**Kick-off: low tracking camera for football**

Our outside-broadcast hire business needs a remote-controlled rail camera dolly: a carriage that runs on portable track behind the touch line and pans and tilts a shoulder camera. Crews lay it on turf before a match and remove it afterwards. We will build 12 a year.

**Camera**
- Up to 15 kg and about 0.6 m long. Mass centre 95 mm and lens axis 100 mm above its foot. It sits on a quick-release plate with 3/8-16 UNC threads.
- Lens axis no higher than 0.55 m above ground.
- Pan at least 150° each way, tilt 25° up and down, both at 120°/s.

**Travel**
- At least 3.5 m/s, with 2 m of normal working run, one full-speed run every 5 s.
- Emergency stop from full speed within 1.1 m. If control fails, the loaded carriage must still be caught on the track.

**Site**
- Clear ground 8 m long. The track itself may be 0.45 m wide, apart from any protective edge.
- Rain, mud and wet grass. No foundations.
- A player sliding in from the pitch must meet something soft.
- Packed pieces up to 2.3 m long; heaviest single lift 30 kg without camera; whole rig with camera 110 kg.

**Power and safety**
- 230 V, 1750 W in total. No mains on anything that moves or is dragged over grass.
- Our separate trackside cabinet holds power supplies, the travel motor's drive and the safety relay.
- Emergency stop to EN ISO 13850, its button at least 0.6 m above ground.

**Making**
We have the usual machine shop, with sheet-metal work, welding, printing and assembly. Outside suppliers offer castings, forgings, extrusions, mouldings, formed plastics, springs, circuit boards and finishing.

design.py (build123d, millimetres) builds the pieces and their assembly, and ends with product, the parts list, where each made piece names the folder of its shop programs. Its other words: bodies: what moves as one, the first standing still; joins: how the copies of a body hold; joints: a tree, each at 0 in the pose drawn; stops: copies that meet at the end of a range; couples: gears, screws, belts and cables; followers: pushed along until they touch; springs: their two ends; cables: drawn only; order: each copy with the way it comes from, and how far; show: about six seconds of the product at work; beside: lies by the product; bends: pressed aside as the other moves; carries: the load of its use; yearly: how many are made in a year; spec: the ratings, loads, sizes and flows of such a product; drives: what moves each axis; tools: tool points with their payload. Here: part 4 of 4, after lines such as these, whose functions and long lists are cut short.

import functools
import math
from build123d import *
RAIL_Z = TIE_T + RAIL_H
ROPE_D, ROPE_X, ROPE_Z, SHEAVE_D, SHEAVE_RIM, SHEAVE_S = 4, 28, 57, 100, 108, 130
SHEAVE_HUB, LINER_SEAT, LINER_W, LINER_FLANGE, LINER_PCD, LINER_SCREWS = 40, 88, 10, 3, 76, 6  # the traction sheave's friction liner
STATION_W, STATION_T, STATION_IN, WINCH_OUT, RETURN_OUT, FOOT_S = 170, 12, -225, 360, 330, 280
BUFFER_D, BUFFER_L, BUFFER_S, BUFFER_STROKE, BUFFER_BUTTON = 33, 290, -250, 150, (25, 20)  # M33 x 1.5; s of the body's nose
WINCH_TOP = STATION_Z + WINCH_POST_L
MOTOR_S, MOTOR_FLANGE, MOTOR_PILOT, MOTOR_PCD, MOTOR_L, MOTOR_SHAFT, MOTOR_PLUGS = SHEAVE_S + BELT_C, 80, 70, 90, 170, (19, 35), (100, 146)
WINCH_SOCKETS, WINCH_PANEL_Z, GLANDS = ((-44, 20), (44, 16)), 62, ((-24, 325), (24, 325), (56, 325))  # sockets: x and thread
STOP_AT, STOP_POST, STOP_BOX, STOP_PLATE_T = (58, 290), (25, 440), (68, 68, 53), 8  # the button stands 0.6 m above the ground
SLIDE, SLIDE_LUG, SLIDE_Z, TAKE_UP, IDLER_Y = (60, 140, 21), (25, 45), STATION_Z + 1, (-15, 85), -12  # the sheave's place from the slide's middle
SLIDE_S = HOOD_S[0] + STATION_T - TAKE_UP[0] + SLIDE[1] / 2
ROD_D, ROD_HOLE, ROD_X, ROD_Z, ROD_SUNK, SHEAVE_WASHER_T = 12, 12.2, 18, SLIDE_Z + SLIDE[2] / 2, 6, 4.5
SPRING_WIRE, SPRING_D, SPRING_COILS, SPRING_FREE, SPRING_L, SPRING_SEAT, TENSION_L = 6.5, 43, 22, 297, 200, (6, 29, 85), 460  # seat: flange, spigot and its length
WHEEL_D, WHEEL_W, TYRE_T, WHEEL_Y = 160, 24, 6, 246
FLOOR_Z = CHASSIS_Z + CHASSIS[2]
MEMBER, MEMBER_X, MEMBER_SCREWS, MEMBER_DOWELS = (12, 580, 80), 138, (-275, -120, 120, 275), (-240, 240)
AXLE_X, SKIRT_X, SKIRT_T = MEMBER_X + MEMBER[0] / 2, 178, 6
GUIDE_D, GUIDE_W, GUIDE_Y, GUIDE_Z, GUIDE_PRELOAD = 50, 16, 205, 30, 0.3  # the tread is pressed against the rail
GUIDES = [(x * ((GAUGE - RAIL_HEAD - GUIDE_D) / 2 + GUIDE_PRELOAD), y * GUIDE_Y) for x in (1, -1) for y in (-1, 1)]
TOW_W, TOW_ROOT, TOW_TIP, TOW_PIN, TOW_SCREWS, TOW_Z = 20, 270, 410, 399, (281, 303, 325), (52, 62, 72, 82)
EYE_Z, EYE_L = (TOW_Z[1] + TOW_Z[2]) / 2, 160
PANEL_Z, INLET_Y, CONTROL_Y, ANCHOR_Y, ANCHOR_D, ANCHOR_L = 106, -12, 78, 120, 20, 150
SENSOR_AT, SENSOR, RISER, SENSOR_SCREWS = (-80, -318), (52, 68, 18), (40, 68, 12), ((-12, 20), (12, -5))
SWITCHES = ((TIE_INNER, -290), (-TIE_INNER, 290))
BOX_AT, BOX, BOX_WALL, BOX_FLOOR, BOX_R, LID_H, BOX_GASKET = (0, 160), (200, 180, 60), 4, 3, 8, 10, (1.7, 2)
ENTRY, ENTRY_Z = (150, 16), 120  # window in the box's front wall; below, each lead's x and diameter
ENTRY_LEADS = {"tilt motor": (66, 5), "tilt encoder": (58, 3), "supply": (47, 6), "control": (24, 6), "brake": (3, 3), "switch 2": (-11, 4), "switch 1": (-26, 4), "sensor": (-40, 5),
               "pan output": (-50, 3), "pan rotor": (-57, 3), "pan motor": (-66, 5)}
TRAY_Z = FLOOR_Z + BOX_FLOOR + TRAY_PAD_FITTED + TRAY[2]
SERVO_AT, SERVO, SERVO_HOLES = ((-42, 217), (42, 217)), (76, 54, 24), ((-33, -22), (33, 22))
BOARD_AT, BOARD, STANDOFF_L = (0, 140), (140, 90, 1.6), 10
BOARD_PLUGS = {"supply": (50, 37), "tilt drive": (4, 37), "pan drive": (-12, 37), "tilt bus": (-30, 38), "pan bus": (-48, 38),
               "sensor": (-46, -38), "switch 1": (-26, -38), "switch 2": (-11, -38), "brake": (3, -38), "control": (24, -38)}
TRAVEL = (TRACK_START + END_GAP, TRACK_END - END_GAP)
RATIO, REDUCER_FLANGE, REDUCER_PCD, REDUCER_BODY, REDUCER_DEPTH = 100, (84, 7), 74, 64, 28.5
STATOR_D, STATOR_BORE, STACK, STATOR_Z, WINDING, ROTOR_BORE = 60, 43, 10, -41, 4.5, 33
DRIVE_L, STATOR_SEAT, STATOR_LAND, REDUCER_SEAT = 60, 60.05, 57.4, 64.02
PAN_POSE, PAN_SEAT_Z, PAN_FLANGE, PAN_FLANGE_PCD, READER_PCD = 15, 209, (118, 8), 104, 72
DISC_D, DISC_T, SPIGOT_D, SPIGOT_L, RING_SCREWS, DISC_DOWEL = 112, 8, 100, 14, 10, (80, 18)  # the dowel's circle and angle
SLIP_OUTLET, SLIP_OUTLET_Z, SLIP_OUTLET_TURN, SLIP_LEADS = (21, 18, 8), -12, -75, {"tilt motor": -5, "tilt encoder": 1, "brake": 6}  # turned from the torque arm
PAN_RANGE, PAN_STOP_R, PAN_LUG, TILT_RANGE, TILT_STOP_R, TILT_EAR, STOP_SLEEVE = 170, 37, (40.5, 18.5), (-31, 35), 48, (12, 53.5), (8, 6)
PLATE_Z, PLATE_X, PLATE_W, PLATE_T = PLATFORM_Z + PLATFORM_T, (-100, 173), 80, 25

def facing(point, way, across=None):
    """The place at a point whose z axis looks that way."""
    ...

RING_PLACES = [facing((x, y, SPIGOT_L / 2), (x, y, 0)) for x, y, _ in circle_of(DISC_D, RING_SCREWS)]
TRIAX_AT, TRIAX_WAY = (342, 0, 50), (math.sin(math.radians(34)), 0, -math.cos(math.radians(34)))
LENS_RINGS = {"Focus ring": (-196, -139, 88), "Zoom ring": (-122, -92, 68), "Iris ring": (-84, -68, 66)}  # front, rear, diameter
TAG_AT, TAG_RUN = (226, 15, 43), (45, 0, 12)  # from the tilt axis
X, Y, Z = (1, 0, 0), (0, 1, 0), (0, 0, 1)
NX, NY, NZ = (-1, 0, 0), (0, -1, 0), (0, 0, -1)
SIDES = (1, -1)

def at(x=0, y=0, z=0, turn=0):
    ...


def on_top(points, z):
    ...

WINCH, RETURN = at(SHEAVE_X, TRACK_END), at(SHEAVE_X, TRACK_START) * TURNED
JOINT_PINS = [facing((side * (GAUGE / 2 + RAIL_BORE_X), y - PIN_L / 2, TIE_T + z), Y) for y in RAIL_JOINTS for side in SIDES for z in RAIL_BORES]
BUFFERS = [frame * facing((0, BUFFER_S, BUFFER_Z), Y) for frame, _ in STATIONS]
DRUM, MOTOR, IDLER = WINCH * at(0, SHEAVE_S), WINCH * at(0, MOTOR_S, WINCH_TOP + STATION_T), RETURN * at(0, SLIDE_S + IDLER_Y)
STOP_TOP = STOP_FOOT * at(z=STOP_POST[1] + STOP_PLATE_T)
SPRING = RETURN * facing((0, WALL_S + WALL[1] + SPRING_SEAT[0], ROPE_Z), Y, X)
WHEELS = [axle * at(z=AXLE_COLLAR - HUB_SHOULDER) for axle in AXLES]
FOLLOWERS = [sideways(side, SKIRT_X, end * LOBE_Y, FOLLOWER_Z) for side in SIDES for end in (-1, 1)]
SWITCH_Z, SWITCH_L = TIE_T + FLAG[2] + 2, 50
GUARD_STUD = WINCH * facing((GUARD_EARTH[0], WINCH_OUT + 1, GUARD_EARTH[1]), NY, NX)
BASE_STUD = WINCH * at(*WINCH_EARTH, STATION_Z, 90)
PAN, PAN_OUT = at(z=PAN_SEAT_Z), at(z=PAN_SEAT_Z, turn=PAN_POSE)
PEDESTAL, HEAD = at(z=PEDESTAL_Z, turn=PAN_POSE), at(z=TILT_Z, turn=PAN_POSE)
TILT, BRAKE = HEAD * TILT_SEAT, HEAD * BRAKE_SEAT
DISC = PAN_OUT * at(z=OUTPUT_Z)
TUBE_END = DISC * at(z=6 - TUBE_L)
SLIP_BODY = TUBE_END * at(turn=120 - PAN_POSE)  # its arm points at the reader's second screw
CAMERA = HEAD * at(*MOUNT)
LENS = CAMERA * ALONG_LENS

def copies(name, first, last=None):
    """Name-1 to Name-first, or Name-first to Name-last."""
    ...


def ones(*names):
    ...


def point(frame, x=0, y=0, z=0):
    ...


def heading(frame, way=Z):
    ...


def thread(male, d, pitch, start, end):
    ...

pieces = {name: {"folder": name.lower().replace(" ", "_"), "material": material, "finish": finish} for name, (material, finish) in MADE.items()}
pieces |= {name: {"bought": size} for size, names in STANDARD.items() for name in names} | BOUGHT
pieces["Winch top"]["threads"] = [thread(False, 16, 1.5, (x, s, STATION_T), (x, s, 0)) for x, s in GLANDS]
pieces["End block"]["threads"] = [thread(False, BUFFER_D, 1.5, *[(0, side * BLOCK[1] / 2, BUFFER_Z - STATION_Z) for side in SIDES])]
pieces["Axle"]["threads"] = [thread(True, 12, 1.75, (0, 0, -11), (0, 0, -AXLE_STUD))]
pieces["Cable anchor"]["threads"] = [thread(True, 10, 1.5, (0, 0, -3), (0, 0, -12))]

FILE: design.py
pieces["Side member"]["threads"] = [thread(False, 10, 1.5, *[(side * MEMBER[0] / 2, ANCHOR_Y, PANEL_Z - FLOOR_Z) for side in SIDES])]

CARRIAGE = [
    *ones("Chassis", "Bridge", "Cable anchor", "Electronics box", "Cable entry", "Box gasket", "Box lid", "Tray pad", "Tray", "Control board", "Sensor riser", "Distance sensor", "Power inlet", "Power plug",
          "Control socket", "Control plug", "Shell", "Pan housing", "Stator", "Reducer housing", "Seal ring", "Pan encoder", "Torque pin", "Torque pin screw", "Slip ring body"),
    *[copy for name, count in (
        ("Striker", 2), ("Striker screw", 4), ("Lid screw", 4), ("Sealing washer", 4), ("Tray screw", 4), ("Standoff screw", 4), ("Inlet nut", 2),
        ("Side member", 2), ("Frame dowel", 6), ("Frame screw", 12), ("Axle", 4), ("Axle washer", 4), ("Axle nut", 4), ("Hub bearing inner", 8), ("Wheel spacer", 4), ("Skirt plate", 2),
        ("Axle screw", 4), ("Hold-down stud", 4), ("Hold-down nut", 4), ("Guide core", 4), ("Guide spacer", 4), ("Guide screw", 4), ("Guide washer", 4), ("Guide nut", 4), ("Tow bar", 2),
        ("Tow bar screw", 6), ("Rope eye", 2), ("Tow pin", 2), ("Tow pin nut", 2), ("Servo drive", 2), ("Servo drive screw", 4), ("Standoff", 4),
        ("Board screw", 4), ("Sensor screw", 2), ("Limit switch", 2), ("Limit switch nut", 4), ("Inlet screw", 2), ("Shell post", 4), ("Shell post screw", 4), ("Deck washer", 4),
        ("Deck screw", 4), ("Pan housing screw", 6), ("Reducer screw", 12), ("Pan encoder screw", 2)) for copy in copies(name, count)]]
bodies = {
    "track": ["Tie-1"],
    "carriage": CARRIAGE,
    "winch drum": [*ones("Winch shaft", "Winch key", "Traction sheave", "Sheave liner", "Liner flange", "Large pulley", "Large pulley screw"), *copies("Liner screw, thread lock", LINER_SCREWS), *copies("Winch bearing inner", 2)],
    "winch rotor": ones("Winch motor shaft", "Small pulley", "Small pulley screw"),
    "take-up": [*ones("Tension slide", "Sheave post", "Sheave washer", "Sheave screw", "Tension screw", "Tension washer"), "Spring seat-2", *copies("Tension nut", 2), *copies("Hub bearing inner", 9, 10)],
    **{f"buffer {k}": [f"Buffer rod-{k}"] for k in (1, 2)},
    "return sheave": ["Return sheave-1", "Circlip-5", *copies("Hub bearing outer", 9, 10)],
    **{f"wheel {k}": [f"Wheel hub-{k}", f"Tyre-{k}", f"Circlip-{k}", *copies("Hub bearing outer", 2 * k - 1, 2 * k)] for k in range(1, 5)},
    **{f"guide {k}": [f"Guide roller-{k}"] for k in range(1, 5)},
    **{f"hold-down {k}": [f"Hold-down roller-{k}"] for k in range(1, 5)},
    "pan rotor": [*ones("Rotor", "Rotor sleeve", "Reducer input", "Pan motor ring"), *copies("Rotor screw", 6)],
    "pedestal": [*ones("Reducer output", "Base disc", "Pan seal", "Cable tube", "Pan output ring", "Pedestal", "Brake housing", "Lead bush", "Brake", "Tilt encoder", "Tilt bearing inner"), "Stator-2", "Reducer housing-2",
                 *ones("Output ring screw", "Slip ring hub", "Slip ring screw", "Disc dowel", "Stop pin", "Stop sleeve", "Head socket", "Head plug"),
                 *copies("Output screw", 12), *copies("Pedestal screw", RING_SCREWS), *copies("Reducer screw", 13, 24), *copies("Brake housing screw", 6), *copies("Brake screw", 3)],
    "tilt rotor": ["Rotor-2", "Rotor sleeve-2", "Reducer input-2", *ones("Brake shaft", "Brake key", "Brake disc", "Encoder magnet"), *copies("Rotor screw", 7, 12)],
    "cradle": ["Reducer output-2", "Tilt target-1", *copies("Stop pin", 2, 3), *copies("Stop sleeve", 2, 3),
               *copies("Output screw", 13, 24), *copies("Cheek cap", 2), *copies("Cap screw", 8), *copies("Cheek screw", 6), *copies("Cheek dowel", 4), *copies("Plate screw", 2),
               *ones("Tilt bearing outer", "Drive cheek", "Bearing cheek", "Platform", "Camera plate", "Release lever", "Camera", "Lens", "Lens servo", "Lens hood", "Viewfinder", "Finder elbow",
                     "Eyecup", "Microphone", "Triax plug", "Strap", "Strap tail", "Ratchet", "Cable tag")],
    **{name.lower(): ones(name) for name in LENS_RINGS},
}


def hinge(name, on, moves, frame, limits=None):
    return {"name": name, "type": "hinge", "on": on, "moves": moves, "at": point(frame), "axis": heading(frame), **({"range": limits} if limits else {})}


LENS_AXES = {"focus": ("Focus ring", [-70, 70]), "zoom": ("Zoom ring", [-45, 45]), "iris": ("Iris ring", [-35, 35])}
joints = [
    {"name": "travel", "type": "slide", "on": "track", "moves": "carriage", "at": [0, 0, RAIL_Z], "axis": list(Y), "range": list(TRAVEL)},
    hinge("pan", "carriage", "pedestal", PAN, [-PAN_RANGE, PAN_RANGE]),
    hinge("tilt", "pedestal", "cradle", TILT, list(TILT_RANGE)),  # the lower stop keeps the lens hood off the wheel humps at every pan
    *[hinge(name, "cradle", ring_name.lower(), LENS * at(z=LENS_RINGS[ring_name][0]), limits) for name, (ring_name, limits) in LENS_AXES.items()],
    hinge("pan rotor", "carriage", "pan rotor", PAN),
    hinge("tilt rotor", "pedestal", "tilt rotor", TILT),
    hinge("winch drum", "track", "winch drum", DRUM * at(z=ROPE_Z)),
    hinge("winch rotor", "track", "winch rotor", MOTOR),
    # The take-up stands where its spring and the rope balance
    {"name": "take-up", "type": "slide", "on": "track", "moves": "take-up", "at": point(RETURN, 0, SLIDE_S, ROD_Z), "axis": heading(SPRING), "range": list(TAKE_UP), "holds_by": "load"},
    hinge("return sheave", "take-up", "return sheave", IDLER * at(z=ROPE_Z)),
    *[{"name": f"buffer {k}", "type": "slide", "on": "track", "moves": f"buffer {k}", "at": point(p), "axis": heading(p), "range": [0, BUFFER_STROKE]} for k, p in enumerate(BUFFERS, 1)],
    *[hinge(f"wheel {k}", "carriage", f"wheel {k}", p * at(z=WHEEL_W / 2)) for k, p in enumerate(WHEELS, 1)],
    *[hinge(f"guide {k}", "carriage", f"guide {k}", p) for k, p in enumerate(on_top(GUIDES, GUIDE_Z + GUIDE_W / 2), 1)],
    *[hinge(f"hold-down {k}", "carriage", f"hold-down {k}", p * at(z=-5)) for k, p in enumerate(FOLLOWERS, 1)],
]
SHEAVE_TURN = 360 / (math.pi * SHEAVE_D)  # degrees a millimetre of rope
RAIL_UNDER = {1: "Rail-3", 2: "Rail-3", 3: "Rail-4", 4: "Rail-4"}
couples = [
    {"follows": "winch drum", "drive": "travel", "ratio": SHEAVE_TURN, "cable": True},
    {"follows": "return sheave", "drive": "travel", "ratio": SHEAVE_TURN, "cable": True},
    {"follows": "winch rotor", "drive": "winch drum", "between": ["Small pulley-1", "Large pulley-1"], "belt": "Belt-1"},
    *[{"follows": f"{name} rotor", "drive": name, "ratio": -RATIO, "between": [f"Reducer input-{k}", f"Reducer output-{k}"], "unit": True} for k, name in enumerate(("pan", "tilt"), 1)],
    *[{"follows": f"{body} {k}", "drive": "travel", "between": [f"{piece}-{k}", rail], "friction": True}
      for body, piece in (("wheel", "Tyre"), ("guide", "Guide roller")) for k, rail in RAIL_UNDER.items()],
]
joins = [
    *[[f"Joint pin-{k}", f"Rail-{(k + 1) // 2}", "glue"] for k in range(1, len(JOINT_PINS) + 1)], ["Reflector-1", "Target plate-1", "glue"],
    *[[f"Stake-{k}", f"Tie-{tie}", "rests"] for k, tie in enumerate((2, 2, 9, 9, 12, 12, 11, 11), 1)],  # the turf grips their shanks
    *[[ring_name, "Winch shaft-1", "press"] for ring_name in copies("Winch bearing inner", 2)],
    *[join for k, hub_name in enumerate([*copies("Wheel hub", 4), "Return sheave-1"], 1) for join in (
        [f"Hub bearing outer-{2 * k - 1}", hub_name, "press"], [f"Hub bearing outer-{2 * k}", hub_name, "press"], [f"Circlip-{k}", hub_name, "snap"])],
    *[[f"Tyre-{k}", f"Wheel hub-{k}", "overmould"] for k in range(1, 5)],  # keyed in the rim's two grooves
    ["Sheave liner-1", "Traction sheave-1", "press"],  # stretched onto the knurl
    ["Winch jacket-1", "Front guard-1", "glue"], ["Winch jacket-2", "Rear guard-1", "glue"], ["Stop jacket-1", "Stop post-1", "glue"],
    # Dowels are m6 in H7 holes, and are drawn size on size
    *[[f"Frame dowel-{k}", f"Side member-{m}", "press"] for k, m in enumerate((1, 1, 2, 2, 1, 2), 1)],
    *[[dowel_name, "Platform-1", "press"] for dowel_name in copies("Cheek dowel", 4)], ["Disc dowel-1", "Base disc-1", "press"],
    *[join for k, seat in enumerate(ones("Base disc", "Bearing cheek", "Bearing cheek"), 1) for join in ([f"Stop pin-{k}", seat, "press"], [f"Stop sleeve-{k}", f"Stop pin-{k}", "press"])],
    ["Stator-1", "Pan housing-1", "glue"], ["Stator-2", "Pedestal-1", "glue"], ["Rotor-1", "Rotor sleeve-1", "glue"], ["Rotor-2", "Rotor sleeve-2", "glue"],
    ["Cable tube-1", "Base disc-1", "glue"], ["Head socket-1", "Cable tube-1", "glue"], ["Head plug-1", "Pedestal-1", "glue"], ["Pan seal-1", "Base disc-1", "press"],
    ["Encoder magnet-1", "Brake shaft-1", "glue"], ["Tilt target-1", "Cheek cap-2", "glue"], ["Lead bush-1", "Brake housing-1", "glue"],
    ["Tilt bearing outer-1", "Bearing cheek-1", "press"],
    ["Power plug-1", "Power inlet-1", "snap"],  # it goes in, is twisted and latches
    *[[a, b, "clamp"] for a, b in (ones("Camera", "Camera plate"), ones("Lens", "Camera"), ones("Lens hood", "Lens"), ones("Viewfinder", "Camera"), ones("Microphone", "Viewfinder"))],
    ["Strap-1", "Camera-1", "tie"],  # its ratchet draws it tight
    ["Release lever-1", "Camera plate-1", "press"],  # it swings on its pin and frees the wedge
]


def put(names, way=Z, travel=30, **more):
    return {"put": [names] if isinstance(names, str) else names, "from": list(way), "travel": travel, **more}


def group(name, *steps):
    return {"group": name, "steps": list(steps)}


def bearing(name, k, way, travel=25):
    return put([f"{name} outer-{k}", f"{name} inner-{k}"], way, travel)


def hub_steps(k, way):
    return [bearing("Hub bearing", 2 * k - 1, way), bearing("Hub bearing", 2 * k, way), put(f"Circlip-{k}", way, 10)]


def buffer_steps(k, inward, outward):
    return [group(f"absorber {k}", put(f"End block-{k}"), put([f"Buffer-{k}", f"Buffer rod-{k}"], inward, 270), put(f"Buffer nut-{k}", outward, 230)),
            put(f"@absorber {k}"), put(copies("Block screw", 4 * k - 3, 4 * k), NZ)]


def drive_steps(k, way, back, end_piece):
    """The reducer with the motor's rotor on its input, built aside."""
    return group(f"reducer {k}", put([f"Reducer {part}-{k}" for part in ("housing", "output", "input")], way),
                 group(f"rotor {k}", put(f"Rotor sleeve-{k}", way), put(f"Rotor-{k}", back, 20)), put(f"@rotor {k}", back, 10), put(end_piece, back, 10), put(copies("Rotor screw", 6 * k - 5, 6 * k), back))


FAR, NEAR, AHEAD, BEHIND = (heading(HEAD, way) for way in (Y, NY, NX, X))
OUTWARD = {1: X, 2: X, 3: NX, 4: NX}
INWARD = {1: NX, 2: NX, 3: X, 4: X}
order = [
    put(copies("Tie", 10)), put(copies("Rail", 2)),
    *[step for k in (1, 2) for step in (put(copies("Joint pin", 4 * k - 3, 4 * k), Y, 60), put(copies("Rail", 2 * k + 1, 2 * k + 2), Y, 60))], put(copies("Rail screw", 80), Z, 15),
    put(copies("Limit flag", 2)), put(copies("Flag screw", 4), Z, 15),
    group("winch",
          put("Tie-11"), put("Winch base-1"), put(copies("Station screw", 5, 8), Z, 25), *buffer_steps(1, NY, Y),
          put(copies("Winch post", 4)), put(copies("Winch post screw", 4), NZ), put("Earth tag-1", Z, 10), put("Earth screw-1", Z, 10),
          group("lined sheave", put("Traction sheave-1"), put("Sheave liner-1", Z, 15), put("Liner flange-1", Z, 10), put(copies("Liner screw, thread lock", LINER_SCREWS), Z, 15)),
          group("drum", put("Winch shaft-1"), put("Winch key-1", X, 10), put("@lined sheave", Z, 70), put("Large pulley-1", Z, 50), put("Large pulley screw-1", Y, 12),
                bearing("Winch bearing", 1, NZ), bearing("Winch bearing", 2, Z)),
          put("@drum", Z, 15),
          {"put": ["Belt-1"], "in_place": "wound"},  # the endless belt is laid slack over the flanges, and sliding the motor tensions it
          group("motor plate", put("Winch top-1"), put(copies("Cable gland", 3), Z, 12), put(copies("Motor screw", 4), NZ),
                group("motor", put(ones("Winch motor", "Winch motor shaft")), put("Small pulley-1", NZ, 35), put("Small pulley screw-1", NY, 10)),
                put("@motor", Z, 55), put(copies("Motor washer", 4), Z, 12), put(copies("Motor nut", 4), Z, 12),
                put("Stop post-1"), put("Stop post screw-1", NZ, 35)),
          put("@motor plate", Z, 40), put(copies("Winch post screw", 5, 8)),
          put("Stop plate-1"), put("Stop plate screw-1"), put(ones("Stop box", "Stop button")), put(copies("Stop box screw", 4), NZ, 20),
          group("panel", put("Rear guard-1"), put(ones("Winch socket", "Signal socket"), Y, 20), put(ones("Winch socket nut", "Signal socket nut"), NY, 20),
                put("Earth stud-1", Y, 12), put("Earth tag-2", NY, 10), put("Earth nut-1", NY, 10)),
          put("@panel", Y, 160), put("Front guard-1", Z, 100), put(copies("Guard screw", 4), X, 15), put(copies("Guard screw", 5, 8), NX, 15),
          put(copies("Winch jacket", 2), NX), put("Stop jacket-1", NY, 60)),
    put("@winch"), put(copies("Station screw", 4), Z, 25),
    group("carriage",
          put("Chassis-1"),
          *[step for k in (1, 2) for step in (
              group(f"member {k}", put(f"Side member-{k}"), put(copies("Frame dowel", 2 * k - 1, 2 * k), NZ, 10), put(f"Frame dowel-{4 + k}", Z, 10),
                    put(copies("Axle", 2 * k - 1, 2 * k), OUTWARD[2 * k], 35), put(copies("Axle washer", 2 * k - 1, 2 * k), INWARD[2 * k], 20), put(copies("Axle nut", 2 * k - 1, 2 * k), INWARD[2 * k], 20)),
              put(f"@member {k}", Z, 12))],
          put(copies("Frame screw", 8), NZ, 25), put(copies("Tow bar", 2), NZ, 20), put(copies("Tow bar screw", 6), Z, 25),
          put("Rope eye-1", NY, 25), put("Rope eye-2", Y, 25), put(copies("Tow pin", 2), NZ, 42), put(copies("Tow pin nut", 2), Z, 12),
          *[step for k in range(1, 5) for step in (
              group(f"guide {k}", put(f"Guide screw-{k}"), put([f"Guide core-{k}", f"Guide roller-{k}"], Z, 62), put(f"Guide spacer-{k}", Z, 46)), put(f"@guide {k}", NZ))],
          put(copies("Guide washer", 4), Z, 18), put(copies("Guide nut", 4), Z, 18),
          put("Sensor riser-1"), put("Distance sensor-1"), put(copies("Sensor screw", 2), Z, 40),
          put(copies("Limit switch", 2), NZ, 35), put(copies("Limit switch nut", 2), Z, 22), put(copies("Limit switch nut", 3, 4), NZ, 25),
          put(copies("Striker", 2), NZ, 20), put(copies("Striker screw", 4), Z, 30),
          put(copies("Shell post", 4)), put(copies("Shell post screw", 4), NZ, 25),
          # Each tyre is moulded onto its hub before the bearings are pressed in
          *[step for k, way in OUTWARD.items() for step in (
              group(f"wheel {k}", put(f"Wheel hub-{k}", way), {"put": [f"Tyre-{k}"], "in_place": "poured"}, *hub_steps(k, way)), put(f"@wheel {k}", way, 35), put(f"Wheel spacer-{k}", way, 12))],
          *[step for k in (1, 2) for step in (
              group(f"skirt {k}", put(f"Skirt plate-{k}"),
                    *[put([f"Hold-down stud-{n}", f"Hold-down roller-{n}"], INWARD[n], 15) for n in (2 * k - 1, 2 * k)], put(copies("Hold-down nut", 2 * k - 1, 2 * k), OUTWARD[2 * k], 10),
                    *([put(ones("Power inlet", "Control socket"), NX, 10), put(copies("Inlet screw", 2), X, 18), put(copies("Inlet nut", 2), NX, 24)] if k == 1 else [])),
              put(f"@skirt {k}", OUTWARD[2 * k]), put(copies("Axle screw", 2 * k - 1, 2 * k), OUTWARD[2 * k], 20))],
          group("pan drive", put("Bridge-1"), put("Pan housing-1", Z, 15), put(copies("Pan housing screw", 6), Z, 20), put("Stator-1", NZ),
                drive_steps(1, Z, NZ, "Pan motor ring-1"), put("@reducer 1", Z, 65), put("Seal ring-1", Z, 15), put(copies("Reducer screw", 12), Z, 20),
                group("disc", put("Base disc-1"), put("Stop pin-1", NZ, 12), put("Stop sleeve-1", NZ, 10), put("Pan seal-1", NZ, 10), put("Disc dowel-1", Z, 10), put("Cable tube-1", Z, 120), put("Head socket-1", Z, 15)),
                put("@disc", Z, 120), put(copies("Output screw", 12), Z, 20),
                put(ones("Pan encoder", "Pan output ring"), NZ, 30), put(copies("Pan encoder screw", 2), NZ, 20), put("Output ring screw-1", heading(PAN_OUT, X), 8),
                group("torque pin", put("Torque pin screw-1"), put("Torque pin-1", Z, 40)), put("@torque pin", NZ, 20),
                # The slip ring's turning leads are threaded up the cable tube with bare contacts, which clip into the head's socket
                put(ones("Slip ring hub", "Slip ring body"), NZ, 15), put("Slip ring screw-1", heading(PAN_OUT, X), 8)),
          put("@pan drive", Z, 35), put(copies("Frame screw", 9, 12), Z, 25),
          group("tray", put("Tray-1"), put(copies("Servo drive", 2) + copies("Standoff", 4)), put(copies("Standoff screw", 4), NZ, 15), put("Control board-1"),
                put(copies("Servo drive screw", 4) + copies("Board screw", 4), Z, 12)),
          group("box", put("Electronics box-1"), put("Cable entry-1", NY, 12)), put("@box"),
          # The leads are plugged in from above before the lid goes on
          put("Tray pad-1", Z, 65), put("@tray", Z, 65), put(copies("Sealing washer", 4), Z, 10), put(copies("Tray screw", 4), Z, 25), put("Box gasket-1", Z, 10), put("Box lid-1", Z, 10), put(copies("Lid screw", 4), Z, 25)),
    put("@carriage", NY, 3100),
    group("return station",
          put("Tie-12"), put("Return base-1"), put(copies("Station screw", 13, 16), Z, 25), put("Spring wall-1"), put(copies("Wall screw", 3), NZ, 35), put(copies("Guide rod", 2), Y, 15), put("Tension slide-1", Y, 170),
          put("Rope shield-1", Y, 15), put(copies("Shield screw", 2), NZ), put("Sheave post-1", Z, 10),
          group("idler", put("Return sheave-1"), *hub_steps(5, Z)), put("@idler", Z, 25), put("Sheave washer-1"), put("Sheave screw-1", Z, 45),
          put("Target plate-1", Y, 10), put(copies("Target screw", 2), Y, 15), put("Reflector-1", Y, 10),
          *buffer_steps(2, Y, NY)),
    put("@return station"), put(copies("Station screw", 9, 12), Z, 25),
    put("Tension screw-1", NY, 140), put("Spring seat-1", NY, 335), put("Tension spring-1", NY, 330), put("Spring seat-2", NY, 215), put("Tension washer-1", NY, 120),
    put("Tension nut-1", NY, 120), put("Tension nut-2", NY, 110),
    put("Return hood-1", Z, 80), put(copies("Hood screw", 2), NX, 15), put(copies("Hood screw", 3, 4), X, 15), put(copies("Stake", 8), Z, 15),
    put("Shell-1", Z, 200), put(copies("Deck washer", 4), Z, 10), put(copies("Deck screw", 4), Z, 20),
    put(ones("Cable anchor", "Power plug", "Control plug"), X, 60),
    group("head",
          put("Pedestal-1"), put("Head plug-1", NZ, 25), put("Stator-2", NEAR),
          drive_steps(2, FAR, NEAR, "Brake shaft-1"), put("@reducer 2", FAR, 90), put(copies("Reducer screw", 13, 24), FAR, 20), put("Encoder magnet-1", NEAR, 5), put("Brake key-1", BEHIND, 5),
          put("Brake housing-1", NEAR), put(copies("Brake housing screw", 6), NEAR, 15), put("Lead bush-1", NEAR, 10),
          put(ones("Brake", "Brake disc"), NEAR, 20), put("Tilt encoder-1", NEAR, 10), put(copies("Brake screw", 3), NEAR),
          put("Drive cheek-1", FAR, 15), put(copies("Output screw", 13, 24), FAR, 12),
          group("platform", put("Platform-1"), put(copies("Cheek dowel", 2), FAR, 10), put(copies("Cheek dowel", 3, 4), NEAR, 10),
                {"put": ones("Camera plate", "Release lever"), "from": list(Z), "travel": 10}, put(copies("Plate screw", 2), NZ, 25)),
          put("@platform", NEAR, 10), put(copies("Cheek screw", 3), FAR, 25),
          group("near cheek", put("Bearing cheek-1"), bearing("Tilt bearing", 1, FAR, 15), put(copies("Stop pin", 2, 3), FAR, 12), put(copies("Stop sleeve", 2, 3), FAR, 10)),
          put("@near cheek", NEAR, 25), put(copies("Cheek screw", 4, 6), NEAR, 25),
          group("near cap", put("Cheek cap-2"), put("Tilt target-1", FAR, 8)), put("@near cap", NEAR, 10), put("Cheek cap-1", FAR, 10),
          put(copies("Cap screw", 4), FAR, 15), put(copies("Cap screw", 5, 8), NEAR, 15)),
    put("@head", Z, 20), *[put(name, heading(PEDESTAL * p), 15) for name, p in zip(copies("Pedestal screw", RING_SCREWS), RING_PLACES)],
    # The camera slides forward into its wedge, and the lens is locked by its bayonet ring
    put("Camera-1", Z, 15), put(ones("Lens", "Lens servo", *LENS_RINGS), AHEAD, 20), put("Lens hood-1", AHEAD, 20), put(ones("Viewfinder", "Finder elbow", "Eyecup"), AHEAD, 25),
    put("Microphone-1", AHEAD, 65), put("Triax plug-1", heading(CAMERA, TRIAX_WAY), 15), {"put": ones("Strap", "Strap tail"), "in_place": "tied"}, put("Ratchet-1", NEAR),
    {"put": ["Cable tag-1"], "in_place": "wound"}, put(copies("Padding", 5)),
]

WORLD = at()


def run(body, frame, *points):
    return [(body, Vector(point(frame, *p))) for p in points]


def cable(d, finish, *runs):
    stops = [stop for part in runs for stop in part]
    legs = [(b - a).normalized() for (_, a), (_, b) in zip(stops, stops[1:])]
    ways = [(a + b).normalized() for a, b in zip(legs[:1] + legs, legs + legs[-1:])]
    return {"d": d, "finish": finish, "through": [[body, [round(v, 2) for v in p], [round(v, 3) for v in way]] for (body, p), way in zip(stops, ways)]}


def aboard(*points):
    return run("carriage", WORLD, *points)


def plug(name, lift=0):
    (x, y), (ox, oy) = BOARD_PLUGS[name], BOARD_AT
    return x + ox, y + oy, TRAY_Z + STANDOFF_L + BOARD[2] + 9 + lift


def entry(name):
    """A lead's way into the box, from outside."""
    return [(ENTRY_LEADS[name][0], BOX_AT[1] - BOX[1] / 2 + y, ENTRY_Z) for y in (-12, 0, 12)]


def lead(name, finish, outside, inside):
    return cable(ENTRY_LEADS[name][1], finish, outside, aboard(*entry(name), *inside))


def socket(drive, side, y, lift=0):
    """A place on a servo drive's left (-1) or right (1) socket."""
    x0, y0 = SERVO_AT[drive]
    return x0 + side * (SERVO[0] / 2 - 7), y0 - side * 6 + y, TRAY_Z + 14 + lift


def down_the_tube(x, y):
    """From the head's socket to the slip ring's hub."""
    return run("pedestal", DISC, (x, y, 8), (x, y, -10)) + run("pedestal", TUBE_END, (x, y, 10), (x, y, 0))

def from_slip_ring(name):
    return run("carriage", SLIP_BODY * at(turn=SLIP_OUTLET_TURN), *[(SLIP_OUTLET[0] + k, SLIP_LEADS[name], SLIP_OUTLET_Z) for k in (0, 4)])


def round_sheave(frame, carrier, body):
    """In along the right, over the crown, and out along the left."""
    r = SHEAVE_D / 2
    arc = [(r * math.cos(math.radians(a)), r * math.sin(math.radians(a)), ROPE_Z) for a in range(0, 181, 15)]
    return run(carrier, frame, (r, -30, ROPE_Z), *arc[:6]) + run(body, frame, arc[6]) + run(carrier, frame, *arc[7:], (-r, -30, ROPE_Z))


def rope_end(end):
    return aboard(*[(ROPE_X, end * (TOW_PIN + EYE_L + k), EYE_Z) for k in (0, 8)])


RUBBER, GREY, EARTH, RED, ORANGE = "black rubber", "#5c5c5e plastic", "#9ab020 plastic", "#b02820 plastic", "#d87a1c plastic"
COIL = [(262 + 48 * math.cos(t), 58 + 48 * math.sin(t), 129 + 7 * math.sin(t) - 6 * math.cos(t) + 1.1 * t) for t in (k * math.pi / 4 for k in range(0, 16))]
# Supply rails
#   230 V mains stays in the trackside cabinet, behind its residual current breaker. The cabinet holds the winch's servo drive with its fuse and overload trip, the output for its brake, the safety relay, the main contactor
#   and an isolated 48 V 750 W supply. The winch's M23 socket carries motor, brake and earth; its M17 socket the encoder, the motor's thermal protector and both channels of the stop button.
#   48 V 15 A by the trailing bundle: power plug, inlet, control board (fuse 15 A, soft-starting MOSFET switch that needs both stop channels), then the pan and the tilt servo drive, 5.5 A rated each.
#   Each drive feeds its motor and reads its encoders; above 54 V its chopper burns what the motor returns in its own resistor.
#   The tilt's leads cross the pan by the slip ring: three 10 A rings for the motor, and twelve 2 A rings for Hall sensors, encoder, brake and screen.
#   24 V 1 A from the board's converter: distance sensor and two limit switches. The tilt brake (0.25 A, switched by the board) takes its 24 V from stop channel A.
#   5 V 0.5 A on the board: processor, CAN and RS-422. The encoders take 5 V from their drives.
#   The control lead carries CAN, both stop channels from the safety relay, and both limit switches straight to it, past the processor.
#   Stop button, limit switch or a broken lead: the winch's drive brakes at 400 N, from its own bus if the mains has failed; then contactor and stop channels drop, and both brakes close.
#   A key switch in the cabinet lets the carriage creep back off a flag.
#   The winch's drive caps its pulling power, not its braking, at 600 W at the rope.
#   The control holds the upward tilt to 30 degrees over a wheel hump, and the tilt to 25 each way over the padding.
#   The camera takes its power by the triax cable and gives the lens 12 V; the lens control lead commands the three lens motors.
cables = [
    # With 820 N in the sprung run, the lined groove passes the drive's peak either way, wet or dry, wherever the carriage stands
    cable(ROPE_D, "#4a4a48 paint", rope_end(1), round_sheave(DRUM, "track", "winch drum"), round_sheave(IDLER, "take-up", "return sheave"), rope_end(-1)[::-1]),
    cable(30, RUBBER, aboard((AXLE_X + ANCHOR_L, ANCHOR_Y, PANEL_Z), (347, 120, 103), (459, 110, 92), (549, 80, 86), (595, 0, 71), (602, -130, 46), (562, -230, 31), (540, -330, 18), (530, -470, 15))),
    cable(5, "#d8d4c0 plastic", aboard((506, 92, 72), (516, 20, 64), (551, -170, 54), (578, -330, 45), (591, -470, 38))),  # cord that takes the bundle's pull
    # Power and control leads, from the bundle to their plugs
    cable(8, RUBBER, aboard((SKIRT_X + 58, INLET_Y, PANEL_Z), (262, -12, 104), (303, 0, 103), (330, 40, 116), (334, 84, 116), (340, 110, 108))),
    cable(6, GREY, aboard((SKIRT_X + 48, CONTROL_Y, PANEL_Z), (250, 76, 106), (282, 50, 110), (302, 38, 117), *COIL[1:], (316, 60, 138), (326, 100, 116))),
    # Triax cable and lens control lead: over the deck, round the pedestal and up to the camera
    cable(8, RUBBER, aboard((310, 118, 114), (282, 112, 126), (257, 108, 146), (227, 105, 176), (178, 105, 208), (104, 105, 230), (25, 108, 234), (-70, 100, 229), (-134, 20, 212), (-139, -56, 203)),
          run("pedestal", HEAD, (-128, -80, -88), (-77, -104, -66), (-23, -100, -21)),
          run("cradle", HEAD, (33, -88, 28), (98, -62, 80), (128, -54, 80), (160, -32, 56), (188, 4, 42), *[tuple(Vector(TAG_AT) + Vector(TAG_RUN) * k) for k in (-0.2, 0, 0.5, 1, 1.15)], (306, 8, 88), (322, 0, 138)),
          run("cradle", CAMERA * facing(TRIAX_AT, TRIAX_WAY), (0, 0, 80), (0, 0, 66))),
    cable(7, RUBBER, aboard((306, 116, 112), (270, 100, 122), (238, 88, 156), (208, 85, 184), (166, 85, 210), (102, 85, 226), (26, 94, 228), (-62, 88, 228), (-128, 24, 226), (-140, -30, 208)),
          run("pedestal", HEAD, (-147, -50, -96), (-105, -88, -70), (-44, -88, -28)),
          run("cradle", HEAD, (7, -82, 12), (40, -78, 52), (57, -64, 90), (62, -30, 101), (60, 30, 101), (48, 68, 96), (0, 74, 82), (-60, 62, 60), (-96, 54, 58)),
          run("cradle", CAMERA, (-72, 54, -118), (-100, 60, -120), (-113, 62, -102))),
    # Lens and camera leads
    cable(4, RUBBER, run("cradle", CAMERA, (-177, 62, -64), (-182, 62, -102), (-162, 62, -127), (-138, 62, -120), (-133, 62, -102))),
    cable(4, RUBBER, run("cradle", CAMERA, (-131, 68, -84), (-130, 70, -112), (-120, 70, -123), (-110, 70, -112), (-109, 68, -82))),
    cable(6, RUBBER, run("cradle", CAMERA, (-92, 62, -70), (-68, 52, -95), (-36, 44, -105), (-11, 40, -92))),
    cable(4, RUBBER, run("cradle", CAMERA, (-62, 62, -42), (-54, 56, -76), (-40, 44, -88), (-22, 34, -76), (-4, 30, -64))),
    cable(5, RUBBER, run("cradle", CAMERA, (219, -16, 114), (240, -50, 106), (286, -70, 88), (349, -48, 75), (388, -10, 61), (378, 20, 41), (347, 25, 31), (326, 25, 30))),
    # 48 V to the board and on to the drives, and their bus
    lead("supply", RED, aboard((SKIRT_X - 24, INLET_Y, PANEL_Z), (126, -11, 105), (88, 2, 100), (56, 24, 104), (47, 44, 116)), [(48, 130, 124), (50, 160, 124), plug("supply", 12), plug("supply")]),
    *[cable(d, finish, aboard(plug(name), plug(name, 14), ((plug(name)[0] + socket(k, side, y)[0]) / 2, (plug(name)[1] + socket(k, side, y)[1]) / 2, z), socket(k, side, y, 18), socket(k, side, y)))
      for name, d, finish, k, side, y, z in (("pan drive", 5, RED, 0, 1, -6, 126), ("pan bus", 3, GREY, 0, 1, 6, 132), ("tilt drive", 5, RED, 1, -1, -6, 126), ("tilt bus", 3, GREY, 1, -1, 6, 136))],
    # Pan motor, and both readers of its encoder
    lead("pan motor", ORANGE, aboard((0, -26, PAN_SEAT_Z + STATOR_Z - STACK - WINDING - 1.2), (0, -26, 141), (-5, -27, 124), (-26, -24, 113), (-54, 0, 112), (-65, 36, 118)),
         [(-68, 180, 124), socket(0, -1, -12, 20), socket(0, -1, -8)]),
    *[lead(name, GREY, aboard((-28, y, PAN_SEAT_Z - DRIVE_L - 8), (-30, y + 2, 131), (-40 + y, 18, 123)), [(-58 + y, 180, 130), socket(0, -1, 2 + y, 24), socket(0, -1, 6 + y)])
      for name, y in (("pan output", 2), ("pan rotor", -2))],
    # Tilt motor, encoder and brake: in the cable tube, which they turn with as one; from the slip ring's body to the box; and from the head's plug on
    cable(5, ORANGE, down_the_tube(0, 3)), cable(3, GREY, down_the_tube(2.2, -2.6)), cable(3, RUBBER, down_the_tube(-2.2, -2.6)),
    lead("tilt motor", ORANGE, from_slip_ring("tilt motor") + aboard((37, 22, 117), (56, 31, 121), (65, 45, 121)), [(68, 170, 124), socket(1, 1, -10, 20), socket(1, 1, -6)]),
    lead("tilt encoder", GREY, from_slip_ring("tilt encoder") + aboard((31, 27, 119), (48, 35, 124), (57, 47, 122)), [(60, 170, 130), socket(1, 1, 2, 26), socket(1, 1, 6)]),
    lead("brake", RUBBER, from_slip_ring("brake") + aboard((15, 32, 115), (5, 46, 119)), [(3, 96, 117), plug("brake")]),
    cable(5, ORANGE, run("pedestal", HEAD, (0, 1, -43), (0, -1, -38), (0, -2.5, -34), (0, -4, -27))),
    cable(3, GREY, run("pedestal", HEAD, (1.7, -6, -43), (1.7, -9, -39), (1.7, -15, -36.5), (1.7, -25, -35), (1.7, -32, -27), (1.6, -38, -23), (1.6, -46, -23), (1.7, -54, -21))),
    cable(3, RUBBER, run("pedestal", HEAD, (-1.7, -6, -43), (-1.7, -9, -39), (-1.7, -15, -36.5), (-1.7, -25, -35), (-1.7, -32, -27), (-1.6, -38, -23), (-1.6, -46, -21))),
    # Control socket, distance sensor and limit switches
    lead("control", GREY, aboard((SKIRT_X - 16, CONTROL_Y, PANEL_Z), (140, 76, 105), (120, 56, 98), (96, 26, 86), (56, 8, 86), (30, 20, 100), (24, 42, 116)), [(24, 96, 116), plug("control")]),
    lead("sensor", RUBBER, aboard((-66, SENSOR_AT[1] + SENSOR[1] / 2, 95), (-65, -262, 94), (-56, -200, 82), (-44, -60, 80), (-40, 10, 94), (-40, 40, 114)), [(-44, 96, 116), plug("sensor")]),
    lead("switch 1", RUBBER, aboard((*SWITCHES[0], SWITCH_Z + SWITCH_L), (50, -287, 106), (46, -268, 114), (32, -200, 90), (8, -80, 79), (-27, -4, 84), (-27, 38, 112)), [(-26, 96, 116), plug("switch 1")]),
    lead("switch 2", RUBBER, aboard((*SWITCHES[1], SWITCH_Z + SWITCH_L), (-52, 290, 106), (-68, 289, 115), (-92, 283, 112), (-105, 262, 106), (-106, 200, 104), (-106, 80, 100), (-96, 42, 90), (-60, 26, 82),
                                    (-20, 26, 92), (-11, 44, 114)), [(-11, 96, 116), plug("switch 2")]),
    # Winch: motor and brake, encoder, stop button, earth
    *[cable(d, finish, run("track", MOTOR, (0, MOTOR_FLANGE / 2 + 15, z + 8), (x / 3, MOTOR_FLANGE / 2 + 36, z + 2)),
            run("track", WINCH, (x, s + 3, WINCH_TOP + z - 20), *[(x, s, WINCH_TOP + k) for k in (44, 36, 4, -4)], (x * 1.3, s - 4, 74), (end * 0.96, s + 8, WINCH_PANEL_Z + 1), (end, WINCH_OUT - 11, WINCH_PANEL_Z)))
      for d, finish, z, (x, s), (end, _) in zip((8, 6), (ORANGE, "#2c7a3c plastic"), MOTOR_PLUGS, GLANDS, WINCH_SOCKETS)],
    cable(6, RUBBER, run("track", STOP_TOP, (0, STOP_BOX[1] / 2 + 20, 15), (0, 72, 6), (0, 70, -24), (0, 36, -76), (0, 21, -130), *[(0, 17, -z) for z in (190, 250, 310, 360)]),
          run("track", WINCH, *[(*GLANDS[2], WINCH_TOP + k) for k in (56, 36, 4, -4)], (54, 323, 72), (47, 333, 58), (WINCH_SOCKETS[1][0], WINCH_OUT - 11, WINCH_PANEL_Z - 4))),
    cable(3, EARTH, run("track", WINCH, (WINCH_SOCKETS[0][0], WINCH_OUT - 11, WINCH_PANEL_Z - 6), (-46, 330, 51), (-53, 296, 33), (-56, 275, 25)), run("track", BASE_STUD, (16, 0, 2))),
    cable(3, EARTH, run("track", BASE_STUD, (16, 0, 2)), run("track", WINCH, (-58, 277, 28), (-62, 300, 52), (-58, 334, 78), (-49, 354, 84)), run("track", GUARD_STUD, (16, 0, 2))),
]

product = {
    "name": "Rail camera dolly",
    "yearly": 12,
    "pieces": pieces,
    "bodies": bodies,
    "joins": joins,
    "joints": joints,
    "stops": [{"joint": joint, "at": end, "between": list(pair)} for joint, ends, pairs in (
        ("travel", TRAVEL, (("Striker-1", "Buffer rod-2"), ("Striker-2", "Buffer rod-1"))),
        ("pan", (-PAN_RANGE, PAN_RANGE), 2 * [ones("Stop sleeve", "Seal ring")]),
        ("tilt", TILT_RANGE, (("Stop sleeve-2", "Brake housing-1"), ("Stop sleeve-3", "Brake housing-1"))),
        ("take-up", TAKE_UP, (ones("Tension slide", "Rope shield"), ones("Tension slide", "Spring wall"))),
        *[(f"buffer {k}", (0, BUFFER_STROKE), 2 * [(f"Buffer rod-{k}", f"Buffer-{k}")]) for k in (1, 2)]) for end, pair in zip(ends, pairs)],
    "followers": [{"joint": f"buffer {k}", "between": [f"Buffer rod-{k}", f"Striker-{3 - k}"], "toward": -1} for k in (1, 2)],
    "springs": [{"copy": "Tension spring-1", "from": ["track", point(SPRING)], "to": ["take-up", point(SPRING, z=SPRING_L)]}],
    "couples": couples,
    "bends": [["Cable tag-1", "Shell-1"]],
    "drives": [
        # 3.2 N m x 80 / 22 on a 50 radius, less a twentieth; the drive limits the peak to what the rope's grip bears
        {"joint": "travel", "by": ["Winch motor-1", "Winch motor shaft-1"], "rated": 220, "peak": 400, "speed": 4200, "brake": True},
        {"joint": "pan", "by": ["Stator-1", "Rotor-1"], "rated": 24, "peak": 54, "speed": 150},
        {"joint": "tilt", "by": ["Stator-2", "Rotor-2"], "rated": 24, "peak": 54, "speed": 150, "brake": True},
        *[{"joint": name, "by": ["Lens servo-1", f"{ring_name}-1"], "rated": 0.3, "peak": 0.6, "speed": 90} for name, (ring_name, _) in LENS_AXES.items()],
    ],
    "tools": [{"on": "Camera plate-1", "at": point(HEAD, 0, 0, PLATE_Z + PLATE_T), "payload_kg": 15}],
    "cables": cables,
    "order": order,
    "show": [
        {"move": {"travel": 900, "pan": 45, "tilt": -10, "zoom": 30}, "seconds": 2},
        {"move": {"travel": 1600, "pan": -35, "tilt": 12, "focus": 45, "iris": 20}, "seconds": 1.5},
        {"move": {"travel": -820, "pan": -100, "tilt": -14, "zoom": -35, "focus": -40, "iris": -20}, "seconds": 2.5},
        {"move": {"travel": 0, "pan": 0, "tilt": 0, "zoom": 0, "focus": 0, "iris": 0}, "seconds": 1.5},
    ],
    "beside": copies("Padding", 5),  # long bolsters that lie loose on the grass
    # 230 V goes to the winch only (1000 W); the carriage takes 48 V (750 W). The anchor's load is a snag of the bundle, not its steady drag
    "spec": {"grams": 98500, "volts": 230, "watts": 1750,
             "loads": [{"on": "Tow bar-2", "newtons": 1250, "way": list(Y)}, {"on": "Striker-2", "newtons": 3300, "way": list(NY)}, {"on": "Cable anchor-1", "newtons": 200, "way": list(NY)}]},
    "carries": [{"on": ["Camera plate-1"], "newtons": 150}],
}
